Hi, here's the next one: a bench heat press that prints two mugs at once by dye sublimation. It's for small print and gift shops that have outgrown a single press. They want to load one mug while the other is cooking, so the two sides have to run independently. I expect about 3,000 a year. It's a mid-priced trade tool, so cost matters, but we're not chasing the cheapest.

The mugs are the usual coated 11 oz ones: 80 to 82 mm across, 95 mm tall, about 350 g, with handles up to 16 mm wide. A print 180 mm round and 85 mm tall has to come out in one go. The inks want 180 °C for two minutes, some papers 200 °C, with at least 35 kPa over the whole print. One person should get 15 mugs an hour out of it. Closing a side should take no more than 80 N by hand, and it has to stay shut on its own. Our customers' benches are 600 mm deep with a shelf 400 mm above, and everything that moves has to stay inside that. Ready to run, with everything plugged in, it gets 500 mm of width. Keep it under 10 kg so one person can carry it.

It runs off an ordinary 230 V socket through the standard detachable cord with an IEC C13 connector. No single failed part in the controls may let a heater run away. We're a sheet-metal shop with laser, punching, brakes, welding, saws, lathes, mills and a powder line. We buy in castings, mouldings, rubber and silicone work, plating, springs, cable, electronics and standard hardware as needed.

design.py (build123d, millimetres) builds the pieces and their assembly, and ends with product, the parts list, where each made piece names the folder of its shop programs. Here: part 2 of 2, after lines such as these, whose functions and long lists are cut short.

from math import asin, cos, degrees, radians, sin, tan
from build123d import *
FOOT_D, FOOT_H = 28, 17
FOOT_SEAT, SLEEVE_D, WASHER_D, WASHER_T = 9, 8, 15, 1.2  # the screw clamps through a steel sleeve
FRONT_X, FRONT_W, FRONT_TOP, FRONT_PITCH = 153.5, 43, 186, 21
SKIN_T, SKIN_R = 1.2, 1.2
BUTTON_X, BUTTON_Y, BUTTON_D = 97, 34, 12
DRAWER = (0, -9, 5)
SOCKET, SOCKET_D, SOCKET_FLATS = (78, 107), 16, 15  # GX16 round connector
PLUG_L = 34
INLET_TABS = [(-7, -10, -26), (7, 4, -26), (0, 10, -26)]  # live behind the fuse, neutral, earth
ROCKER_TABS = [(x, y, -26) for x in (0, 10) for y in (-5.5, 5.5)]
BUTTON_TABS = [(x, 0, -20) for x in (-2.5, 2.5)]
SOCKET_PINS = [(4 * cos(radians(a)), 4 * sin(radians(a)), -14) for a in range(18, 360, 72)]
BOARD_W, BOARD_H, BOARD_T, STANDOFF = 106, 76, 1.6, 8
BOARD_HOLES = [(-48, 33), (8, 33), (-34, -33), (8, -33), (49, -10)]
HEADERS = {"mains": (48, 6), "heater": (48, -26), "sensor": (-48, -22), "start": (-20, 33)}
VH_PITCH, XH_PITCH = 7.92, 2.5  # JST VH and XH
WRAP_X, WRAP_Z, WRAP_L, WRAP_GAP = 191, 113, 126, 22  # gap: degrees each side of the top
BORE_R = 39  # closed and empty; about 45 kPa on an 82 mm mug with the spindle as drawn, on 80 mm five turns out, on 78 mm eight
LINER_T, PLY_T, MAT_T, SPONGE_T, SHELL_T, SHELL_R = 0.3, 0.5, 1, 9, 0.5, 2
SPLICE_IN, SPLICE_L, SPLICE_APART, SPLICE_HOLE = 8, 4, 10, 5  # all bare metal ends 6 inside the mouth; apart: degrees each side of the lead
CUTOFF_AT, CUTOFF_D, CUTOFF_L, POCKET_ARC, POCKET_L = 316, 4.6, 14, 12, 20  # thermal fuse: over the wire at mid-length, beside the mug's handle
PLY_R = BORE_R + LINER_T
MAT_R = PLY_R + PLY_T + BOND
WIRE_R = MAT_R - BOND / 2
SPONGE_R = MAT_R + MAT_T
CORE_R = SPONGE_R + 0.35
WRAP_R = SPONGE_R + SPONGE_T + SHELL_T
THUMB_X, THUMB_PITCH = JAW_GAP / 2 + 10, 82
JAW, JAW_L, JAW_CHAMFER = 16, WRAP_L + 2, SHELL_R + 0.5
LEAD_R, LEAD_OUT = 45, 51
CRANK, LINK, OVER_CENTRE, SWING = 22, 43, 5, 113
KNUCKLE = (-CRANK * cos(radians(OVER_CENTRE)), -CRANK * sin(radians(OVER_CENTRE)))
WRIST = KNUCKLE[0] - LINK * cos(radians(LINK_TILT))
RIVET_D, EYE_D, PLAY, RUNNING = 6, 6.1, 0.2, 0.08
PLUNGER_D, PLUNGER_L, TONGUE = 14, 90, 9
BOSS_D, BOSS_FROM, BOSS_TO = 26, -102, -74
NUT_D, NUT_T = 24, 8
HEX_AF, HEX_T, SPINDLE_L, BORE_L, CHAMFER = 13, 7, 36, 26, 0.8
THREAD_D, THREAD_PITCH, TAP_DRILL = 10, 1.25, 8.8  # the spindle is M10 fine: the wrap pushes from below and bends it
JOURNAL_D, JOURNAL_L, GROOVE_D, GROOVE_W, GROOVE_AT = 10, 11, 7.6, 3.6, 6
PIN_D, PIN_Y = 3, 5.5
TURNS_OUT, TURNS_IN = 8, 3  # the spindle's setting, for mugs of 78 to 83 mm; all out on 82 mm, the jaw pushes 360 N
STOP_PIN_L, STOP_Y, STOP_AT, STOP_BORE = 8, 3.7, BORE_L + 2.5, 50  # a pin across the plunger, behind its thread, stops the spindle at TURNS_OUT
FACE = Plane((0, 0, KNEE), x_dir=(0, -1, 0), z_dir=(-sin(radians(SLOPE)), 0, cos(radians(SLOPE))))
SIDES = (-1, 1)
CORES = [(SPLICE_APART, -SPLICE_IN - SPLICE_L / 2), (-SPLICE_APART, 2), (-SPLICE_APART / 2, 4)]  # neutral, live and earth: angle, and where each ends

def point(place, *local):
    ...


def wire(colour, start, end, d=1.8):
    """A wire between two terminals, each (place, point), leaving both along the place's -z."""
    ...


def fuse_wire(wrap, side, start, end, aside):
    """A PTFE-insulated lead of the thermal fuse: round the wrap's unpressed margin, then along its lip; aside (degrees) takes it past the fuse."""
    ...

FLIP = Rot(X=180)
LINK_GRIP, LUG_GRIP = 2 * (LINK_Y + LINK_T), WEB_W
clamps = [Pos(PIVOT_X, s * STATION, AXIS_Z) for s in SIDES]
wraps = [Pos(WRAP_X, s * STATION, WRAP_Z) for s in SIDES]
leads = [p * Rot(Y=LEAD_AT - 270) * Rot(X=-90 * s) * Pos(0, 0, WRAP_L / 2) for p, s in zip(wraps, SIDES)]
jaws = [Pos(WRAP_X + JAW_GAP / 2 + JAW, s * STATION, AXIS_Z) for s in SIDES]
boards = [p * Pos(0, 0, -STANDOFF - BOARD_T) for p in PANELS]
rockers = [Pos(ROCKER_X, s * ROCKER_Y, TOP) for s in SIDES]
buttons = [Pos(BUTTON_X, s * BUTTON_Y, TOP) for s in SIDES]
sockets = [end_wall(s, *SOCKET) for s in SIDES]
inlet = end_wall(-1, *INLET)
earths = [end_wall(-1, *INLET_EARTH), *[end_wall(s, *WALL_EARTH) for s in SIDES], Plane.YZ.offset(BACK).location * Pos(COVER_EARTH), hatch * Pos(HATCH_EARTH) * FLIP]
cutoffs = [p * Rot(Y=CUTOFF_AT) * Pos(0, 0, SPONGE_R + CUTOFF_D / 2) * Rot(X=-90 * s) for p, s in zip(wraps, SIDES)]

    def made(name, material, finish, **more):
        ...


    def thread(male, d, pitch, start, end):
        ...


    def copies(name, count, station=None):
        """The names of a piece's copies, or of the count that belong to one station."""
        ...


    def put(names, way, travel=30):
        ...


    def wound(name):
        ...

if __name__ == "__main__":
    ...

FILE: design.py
    BLACK, ZINC, RED = "black paint", "zinc steel", "#d83a34 plastic"
    ROCKER = "double-pole rocker switch 250 V 16 A, snap-in 28 x 22"
    FUSED_INLET = "IEC 60320 C14 inlet 250 V 10 A with fuse drawer"
    BUTTON = "momentary push button, 12 mm"
    pieces = {
        **made("Side plate", "mild steel S235", BLACK), **made("Far side plate", "mild steel S235", BLACK), **made("Cross strip", "steel DC01", BLACK),
        **made("Front beam", "mild steel S235", BLACK), **made("Rear beam", "mild steel S235", BLACK), **made("Foot", "rubber", "black rubber"),
        **made("Console", "steel DC01", "#c8101e paint"), **made("Back cover", "steel DC01", "#c8101e paint"), **made("Hatch", "steel DC01", "#c8101e paint"),
        **made("Overlay", "PET", "black plastic"), **made("Face film", "PET", "clear", flexible=True), **made("Controller board", "FR4", "green plastic"),
        **made("Wrap shell", "stainless spring steel 301", "stainless steel", flexible=True), **made("Retaining strip", "stainless steel 304", "stainless steel"),
        **made("Sponge", "foam", "#aaa6a2 plastic"),  # closed-cell silicone foam, medium: 60 kPa at a quarter squeezed
        **made("Liner", "PTFE", "#d9d5d2 plastic", flexible=True),  # PTFE-coated glass cloth, etched on its back
        **made("Heater mat", "silicone", RED), **made("Far heater mat", "silicone", RED), **made("Inner ply", "silicone", RED),  # calendered on glass cloth
        **made("Lead patch", "silicone", RED),
        **made("Heating element", "stainless steel 304", "stainless steel", flexible=True), **made("Far heating element", "stainless steel 304", "stainless steel", flexible=True),
        **made("Jaw bar", "mild steel S235", BLACK), **made("Clamp body", "ductile iron", BLACK),
        **made("Spindle", "free-cutting steel 11SMnPb30", ZINC, threads=[thread(True, THREAD_D, THREAD_PITCH, [0, 0, HEX_T + 3], [0, 0, HEX_T + SPINDLE_L])]),
        **made("Lock nut", "free-cutting steel 11SMnPb30", ZINC, threads=[thread(False, THREAD_D, THREAD_PITCH, [0, 0, 0], [0, 0, NUT_T])]),
        **made("Plunger", "steel C45", "chrome", threads=[thread(False, THREAD_D, THREAD_PITCH, [-PLUNGER_L, 0, 0], [BORE_L - PLUNGER_L, 0, 0])]),
        **made("Lever", "mild steel S235", ZINC), **made("Link", "structural steel S355", ZINC), **made("Grip", "TPE", "black plastic"),
        **{name: {"bought": size, "finish": ZINC} for name, size in {
            "Frame screw": "ISO4762 M6x10", "Beam screw": "ISO4762 M6x12", "Beam nut": "ISO4032 M6", "Clamp screw": "ISO4762 M6x12", "Clamp nut": "CLINCH M6", "Wrap nut": "CLINCH M4",
            "Foot screw": "ISO7045 M5x20", "Foot washer": "large washer ISO 7093 M5", "Foot sleeve": f"steel spacer 5.3 x {SLEEVE_D} x {FOOT_H - FOOT_SEAT}", "Foot nut": "ISO4032 M5",
            "Console nut": "CLINCH M6", "Cover nut": "CLINCH M4", "Stand-off": f"STANDOFF M3x{STANDOFF}", "Board screw": "ISO7045 M3x6",
            "Inlet screw": "ISO7045 M3x6", "Inlet nut": "CLINCH M3", "Earth stud": "STUD M4x8", "Earth nut": "ISO4032 M4", "Jaw pin": f"coiled spring pin ISO 8750 {PIN_D} x {JAW}", "Stop pin": f"coiled spring pin ISO 8750 {PIN_D} x {STOP_PIN_L}",
            "Link rivet": f"RIVET {RIVET_D}x{LINK_GRIP:g}", "Pivot rivet": f"RIVET {RIVET_D}x{LUG_GRIP:g}"}.items()},
        "Thumb screw": {"bought": "thumb screw M4 x 8, knurled plastic head", "finish": "black plastic", "material": "steel", "grams": 3, "threads": [thread(True, 4, 0.7, [0, 0, 0], [0, 0, -8])]},
        "Cover screw": {"bought": "wafer head screw M4 x 6, cross recess", "finish": ZINC, "material": "steel", "threads": [thread(True, 4, 0.7, [0, 0, 0], [0, 0, -6])]},
        "Toothed washer": {"bought": "toothed lock washer DIN 6797 M4", "finish": ZINC},
        "Earth terminal": {"bought": "crimp ring terminal M4, protective earth", "finish": "brass"},
        "Earth tag": {"bought": "stainless weld tag with crimp barrel, protective earth", "finish": "stainless steel", "material": "stainless steel 304"},
        "Display": {"bought": "three-digit LED display 0.4 inch, common cathode", "finish": "#8d918e plastic", "grams": 4},
        "Key": {"bought": "tactile switch 6 x 6 with round cap", "finish": "#c9cbcb plastic", "grams": 0.5},
        "Lamp": {"bought": "LED 3 mm on a spacer, red", "finish": "#d8d8d8 plastic", "grams": 0.2},
        "Mains switch": {"bought": ROCKER, "finish": "black plastic", "material": "PA6", "grams": 11},
        "Rocker": {"bought": ROCKER, "finish": "#b81812 plastic", "material": "PC", "grams": 2},
        "Start switch": {"bought": BUTTON, "finish": "white plastic", "material": "PA6", "grams": 4, "threads": [thread(True, BUTTON_D, 1, [0, 0, 0], [0, 0, -10])]},
        "Start button": {"bought": BUTTON, "finish": "#e02418 plastic", "material": "PA6", "grams": 1},
        "Button nut": {"bought": "panel nut M12 x 1", "finish": ZINC, "threads": [thread(False, BUTTON_D, 1, [0, 0, 0], [0, 0, 2.5])]},
        "Mains inlet": {"bought": FUSED_INLET, "finish": "black plastic", "material": "PA6", "grams": 15},
        "Fuse drawer": {"bought": FUSED_INLET, "finish": "black plastic", "material": "PA6", "grams": 3},
        "Fuse": {"bought": "fuse 5 x 20, T4A 250 V", "finish": "clear", "material": "glass", "grams": 1},
        "Heater socket": {"bought": "GX16 reverse panel socket, 5 shrouded female contacts, 250 V 5 A", "finish": "chrome", "grams": 9, "threads": [thread(True, SOCKET_D, 1, [0, 0, 0], [0, 0, -9]), thread(True, SOCKET_D, 1, [0, 0, 2], [0, 0, 8])]},
        "Socket nut": {"bought": "panel nut M16 x 1", "finish": "chrome", "threads": [thread(False, SOCKET_D, 1, [0, 0, 0], [0, 0, 3])]},
        "Heater plug": {"bought": "GX16 reverse cable plug with cord grip, 5 male pins, 250 V 5 A", "finish": "chrome", "grams": 16, "threads": [thread(False, SOCKET_D, 1, [0, 0, 2.5], [0, 0, 8])]},
        "Heater lead": {"bought": "sleeved silicone heater cable 250 V, two cores, earth and type K pair, with boot", "finish": RED, "material": "silicone", "grams": 12},
        "Splice": {"bought": "nickel crimp splice, 0.5 mm2", "finish": "stainless steel", "grams": 0.1},
        "Thermocouple": {"bought": "type K thermocouple, fine wire in glass braid", "finish": "white", "material": "glass", "grams": 0.3},
        "Thermal fuse": {"bought": "thermal fuse 240 C, 250 V 10 A, in a glass braid sleeve", "finish": "white", "material": "glass", "grams": 1},
    }

    X, Y, Z = Vector(1, 0, 0), Vector(0, 1, 0), Vector(0, 0, 1)
    bodies, joins, joints, stops, loops, couples, springs, cables = {"frame": []}, [], [], [], [], [], [], []
    console_steps, frame_steps, station_steps = [], [], []
    inlet_earth, *wall_earths, cover_earth, hatch_earth = ((p, (0, 11, -SKIN_T - 3.9)) for p in earths)

    for n, s, clamp, wrap, lead, cutoff, jaw_at, board_at, rocker, button, socket in zip((1, 2), SIDES, clamps, wraps, leads, cutoffs, jaws, boards, rockers, buttons, sockets):
        mat, element = (("Heater mat-1", "Heating element-1"), ("Far heater mat-1", "Far heating element-1"))[n - 1]
        ply, patch, splices = f"Inner ply-{n}", f"Lead patch-{n}", copies("Splice", 2, n)
        links, rivets, thumbs, retainers = copies("Link", 2, n), copies("Link rivet", 2, n), copies("Thumb screw", 4, n), copies("Retaining strip", 2, n)
        on_board = [f"Display-{n}", *copies("Key", 4, n), *copies("Lamp", 4, n)]
        bodies |= {
            f"lever {n}": [f"Lever-{n}", f"Grip-{n}"], f"links {n}": links + rivets,
            f"plunger {n}": [f"Plunger-{n}", f"Stop pin-{n}"], f"spindle {n}": [f"Spindle-{n}"], f"lock nut {n}": [f"Lock nut-{n}"],
            f"jaw {n}": [f"Jaw bar-{n}", f"Jaw pin-{n}", retainers[1], *thumbs[2:]],
            f"rocker {n}": [f"Rocker-{n}"], f"button {n}": [f"Start button-{n}"]}
        joins += [
            [f"Grip-{n}", f"Lever-{n}", "overmould"], [f"Jaw pin-{n}", f"Jaw bar-{n}", "press"], [f"Stop pin-{n}", f"Plunger-{n}", "press"],
            [f"Face film-{n}", "Console-1", "glue"], [f"Overlay-{n}", f"Face film-{n}", "glue"], [f"Mains switch-{n}", "Console-1", "snap"],
            # the heater's silicone is laid up uncured and vulcanised into one; sponge and shell follow on silicone cement, good to 260 C
            *[[part, mat, "glue"] for part in (element, ply, patch, f"Heater lead-{n}", f"Thermocouple-{n}", f"Thermal fuse-{n}", f"Sponge-{n}")],
            [f"Liner-{n}", ply, "glue"], [f"Sponge-{n}", f"Wrap shell-{n}", "glue"], [f"Earth tag-{n}", f"Wrap shell-{n}", "weld"],
            *[[element, splice, "crimp"] for splice in splices], [f"Heater lead-{n}", splices[1], "crimp"],
            *[[part, f"Controller board-{n}", "solder"] for part in on_board]]
        joints += [
            {"name": f"lever {n}", "type": "hinge", "on": "frame", "moves": f"lever {n}", "at": point(clamp), "axis": Y, "range": [0, SWING]},
            {"name": f"knuckle {n}", "type": "hinge", "on": f"lever {n}", "moves": f"links {n}", "at": point(clamp, KNUCKLE[0], 0, KNUCKLE[1]), "axis": Y},
            {"name": f"stroke {n}", "type": "slide", "on": "frame", "moves": f"plunger {n}", "at": point(clamp, BOSS_FROM), "axis": X},  # bore and rivets run in lithium grease
            {"name": f"reach {n}", "type": "slide", "on": f"plunger {n}", "moves": f"jaw {n}", "at": point(jaw_at), "axis": X},
            # the range of the setting; outward, the collar ends it by coming up against the stop pin along x
            {"name": f"spindle {n}", "type": "hinge", "on": f"jaw {n}", "moves": f"spindle {n}", "at": point(jaw_at, -GROOVE_AT), "axis": X, "range": [-360 * TURNS_OUT, 360 * TURNS_IN],
             "after": {f"lock nut {n}": -360 * (TURNS_IN + 0.5)}, "holds_by": [f"Lock nut-{n}", f"Plunger-{n}"]},
            {"name": f"lock nut {n}", "type": "screw", "on": f"spindle {n}", "moves": f"lock nut {n}", "at": point(clamp, WRIST - PLUNGER_L), "axis": X, "pitch": THREAD_PITCH,
             "range": [-360 * (TURNS_IN + 0.5), 360 * TURNS_OUT], "after": {f"spindle {n}": -360 * TURNS_OUT}},
            {"name": f"mains {n}", "type": "hinge", "on": "frame", "moves": f"rocker {n}", "at": point(rocker), "axis": Y, "range": [0, 20], "holds_by": [f"Mains switch-{n}", f"Rocker-{n}"]},
            {"name": f"start {n}", "type": "slide", "on": "frame", "moves": f"button {n}", "at": point(button), "axis": -Z, "range": [0, 2.5], "holds_by": "hand"}]
        stops += [{"joint": f"lever {n}", "at": 0, "between": [f"Lever-{n}", f"Clamp body-{n}"]}, {"joint": f"lever {n}", "at": SWING, "between": [links[0], f"Clamp body-{n}"]}]
        couples += [{"follows": f"reach {n}", "drive": f"spindle {n}", "ratio": THREAD_PITCH / 360, "between": [f"Plunger-{n}", f"Spindle-{n}"]}]
        loops += [{"between": [f"links {n}", f"plunger {n}"], "at": point(clamp, WRIST), "axis": Y}]
        # only the shell is a spring; the layers bend with it, and the lead and earth tag follow it a little
        flange = FRONT_TOP - WRAP_Z + SHELL_T / 2
        springs += [{"copy": f"Wrap shell-{n}", "from": ["frame", point(wrap, -THUMB_X, 0, flange)], "to": [f"jaw {n}", point(wrap, THUMB_X, 0, flange)]}]
        springs += [{"copy": name, "from": ["frame", point(wrap * Rot(Y=-WRAP_GAP), 0, 0, r)], "to": [f"jaw {n}", point(wrap * Rot(Y=WRAP_GAP), 0, 0, r)]}
                    for name, r in ((f"Sponge-{n}", SPONGE_R + SPONGE_T / 2), (mat, MAT_R + MAT_T / 2), (element, WIRE_R), (ply, PLY_R + PLY_T / 2), (f"Liner-{n}", BORE_R + LINER_T / 2))]

        # the wires end in plug housings at the board and in sleeved receptacles at the tabs
        pads = {name: [(board_at, (u, v + k * pitch / 2, 0)) for k in SIDES] for (name, (u, v)), pitch in zip(HEADERS.items(), (VH_PITCH, VH_PITCH, XH_PITCH, XH_PITCH))}
        for k, colour in enumerate(("brown", "blue")):
            cables += [
                wire(colour, (inlet, INLET_TABS[k]), (rocker, ROCKER_TABS[k + 2])), wire(colour, (rocker, ROCKER_TABS[k]), pads["mains"][k]),
                wire(colour, pads["heater"][k], (socket, SOCKET_PINS[k])), wire(("green", "white")[k], pads["sensor"][k], (socket, SOCKET_PINS[k + 2]), 1.2),
                wire("black", pads["start"][k], (button, BUTTON_TABS[k]), 1.2)]
        cables += [
            wire("green-yellow", wall_earths[n - 1], (socket, SOCKET_PINS[4])),
            wire("green-yellow", (lead * Rot(Z=CORES[2][0]) * Rot(Y=90), (-CORES[2][1], 0, -CORE_R)), (lead * FLIP, (-WRAP_R - 1.5, 0, 2)), 1.2),
            # on the back of the mat, the live core reaches its splice through the thermal fuse
            fuse_wire(wrap, s, lead * Rot(Z=CORES[1][0]) * Pos(-CORE_R, 0, CORES[1][1]), cutoff * Pos(0, 0, CUTOFF_L / 2), 0),
            fuse_wire(wrap, s, lead * Rot(Z=CORES[1][0]) * Pos(-CORE_R, 0, -SPLICE_IN - SPLICE_L / 2), cutoff * Pos(0, 0, -CUTOFF_L / 2), 5),
            {"d": 10, "finish": "white plastic", "through": [  # sleeved lead: heater, thermocouple and earth
                ["frame", point(socket, 0, 0, PLUG_L), s * Y], ["frame", [110, s * 212, 87], [1, s * 0.3, -0.5]],
                ["frame", [149, s * 215, 97], [0.1, 0, 1]], ["frame", point(lead, -LEAD_R, 0, LEAD_OUT), -s * Y]]}]

        console_steps += [
            {"group": f"controller {n}", "steps": [{"put": [f"Controller board-{n}"]}, put(on_board, FACE.z_dir)]},
            put(f"@controller {n}", -FACE.z_dir, 140), put(copies("Board screw", len(BOARD_HOLES), n), -FACE.z_dir), put(f"Face film-{n}", FACE.z_dir), put(f"Overlay-{n}", FACE.z_dir),
            put([f"Mains switch-{n}", f"Rocker-{n}"], Z), put([f"Start switch-{n}", f"Start button-{n}"], Z), put(f"Button nut-{n}", -Z),
            put(f"Heater socket-{n}", s * Y), put(f"Socket nut-{n}", -s * Y, 20)]
        frame_steps += [
            put(("Side plate-1", "Far side plate-1")[n - 1], s * Y, 40), put(copies("Frame screw", 2, n), s * Y),
            put(copies("Beam screw", 4, n), s * Y), {"put": copies("Beam nut", 4, n), "path": [[0, -s * 8, 0], [0, 0, -20]]}]
        station_steps += [
            {"group": f"handle {n}", "steps": [{"put": [f"Lever-{n}"]}, {"put": [f"Grip-{n}"], "in_place": "poured"}]},  # injection-moulded round the lever
            {"group": f"clamp {n}", "steps": [
                {"put": [f"Clamp body-{n}"]}, put(f"Plunger-{n}", -X, 60), put(f"@handle {n}", Z), put(f"Pivot rivet-{n}", -Y),
                put(links[0], -Y), put(links[1], Y), put(rivets, -Y),
                {"group": f"adjuster {n}", "steps": [{"put": [f"Spindle-{n}"]}, put(f"Lock nut-{n}", X, 60)]}, put(f"@adjuster {n}", -X, 60), put(f"Stop pin-{n}", -Z),
                put(f"Jaw bar-{n}", -X), put(f"Jaw pin-{n}", -Z)]},
            put(f"@clamp {n}", Z, 60), put(copies("Clamp screw", 4, n), Z),
            {"group": f"wrap {n}", "steps": [  # on a mandrel, from the liner outward; the wire is laid round pins onto the tacky ply
                {"put": [f"Liner-{n}"]}, wound(ply), wound(element), put(splices, s * Y), wound(mat), put(f"Heater lead-{n}", s * Y), put(f"Thermocouple-{n}", -X),
                put(f"Thermal fuse-{n}", -X), put(patch, -X), wound(f"Sponge-{n}"), {"put": [f"Wrap shell-{n}"], "in_place": "opened"}, put(f"Earth tag-{n}", -X)]},
            {"put": [f"@wrap {n}"], "path": [[0, 0, 2.2], [0, s * 150, 0]]}, put(retainers, Z), put(thumbs, Z), put(f"Heater plug-{n}", s * Y)]
    cables += [wire("green-yellow", (inlet, INLET_TABS[2]), inlet_earth), wire("green-yellow", wall_earths[0], cover_earth), wire("green-yellow", wall_earths[1], hatch_earth)]
    bodies["fuse drawer"] = ["Fuse drawer-1", "Fuse-1"]
    joints += [{"name": "fuse", "type": "slide", "on": "frame", "moves": "fuse drawer", "at": point(inlet, *DRAWER), "axis": -Y, "range": [0, 22], "comes_out": True}]
    stand_offs = copies("Stand-off", 2 * len(BOARD_HOLES))
    pressed = {  # into the bare sheet, and masked for the powder coat together with the earth points and the sockets' seats
        "Console-1": [*copies("Console nut", 4), *stand_offs, *copies("Inlet nut", 2), *copies("Earth stud", 3), *copies("Cover nut", 2, 2)],
        "Back cover-1": [*copies("Cover nut", 2, 1), *copies("Cover nut", 4, 2), "Earth stud-4"], "Hatch-1": ["Earth stud-5"],
        "Front beam-1": copies("Wrap nut", 4), "Rear beam-1": copies("Clamp nut", 8)}
    joins += [[part, sheet, "press"] for sheet, parts in pressed.items() for part in parts]
    earth_set = ("Toothed washer", "Earth terminal", "Earth nut")

    product = {
        "name": "Dual mug heat press",
        "yearly": 3000,
        "pieces": pieces, "bodies": bodies, "joins": joins, "joints": joints, "stops": stops, "loops": loops, "couples": couples, "springs": springs, "cables": cables,
        "order": [
            {"put": ["Console-1"]},
            put(copies("Console nut", 2, 1) + copies("Inlet nut", 2), Y, 10), put(copies("Console nut", 2, 2), -Y, 10), put(copies("Cover nut", 2, 2), Z, 10),
            put(stand_offs, FACE.z_dir), put(copies("Earth stud", 2), -Y), put("Earth stud-3", Y),
            *console_steps,
            {"group": "inlet", "steps": [{"put": ["Fuse drawer-1"]}, put("Fuse-1", Z), put("Mains inlet-1", Y)]}, put("@inlet", -Y, 40),
            put(copies("Inlet screw", 2), -Y), *[put(copies(name, 2), Y) for name in earth_set], *[put(f"{name}-3", -Y) for name in earth_set],
            {"group": "cover", "steps": [{"put": ["Back cover-1"]}, put(copies("Cover nut", 2, 1), -Z), put(copies("Cover nut", 4, 2), Z),
                                         put("Earth stud-4", X), *[put(f"{name}-4", -X) for name in earth_set]]},
            put("@cover", X, 140), put(copies("Cover screw", 2, 1), Z), put(copies("Cover screw", 2, 2), -Z),
            *[{"group": name, "steps": [{"put": [name]}, put(pressed[name], -Z)]} for name in ("Front beam-1", "Rear beam-1")],
            *frame_steps[:2], put("@Front beam-1", Y), put("@Rear beam-1", Y), *frame_steps[2:],
            put("Cross strip-1", X, 60), put(copies("Foot", 4), -Z), put(copies("Foot sleeve", 4), -Z), put(copies("Foot washer", 4), -Z), put(copies("Foot screw", 4), -Z),
            put(copies("Foot nut", 4), Z, 8),
            *station_steps,
            {"group": "hatch", "steps": [{"put": ["Hatch-1"]}, put("Earth stud-5", -Z), *[put(f"{name}-5", Z) for name in earth_set]]},
            put("@hatch", -Z, 50), put(copies("Cover screw", 4, 2), -Z)],
        "spec": {
            "volts": 230, "watts": 600, "hot": {"Heating element-1": 220, "Far heating element-1": 220},
            "work": [{"drive": f"lever {n}", "by": "hand", "out": f"stroke {n}", "travel": 34, "newtons": 400} for n in (1, 2)],  # the clamp's rating; a mug takes about 220 N
            "loads": [{"joint": f"lever {n}", "newtons": 80} for n in (1, 2)]},
        "show": [
            {"move": {"mains 1": 20, "mains 2": 20}, "seconds": 0.4}, {"light": True, "seconds": 0.4},
            {"move": {"lever 1": SWING}, "seconds": 1}, {"move": {"lever 2": SWING}, "seconds": 1},
            {"move": {"lever 1": 0}, "seconds": 1}, {"move": {"lever 2": 0}, "seconds": 1},
            {"move": {"start 1": 2.5, "start 2": 2.5}, "seconds": 0.4}, {"move": {"start 1": 0, "start 2": 0}, "seconds": 0.4}],
    }
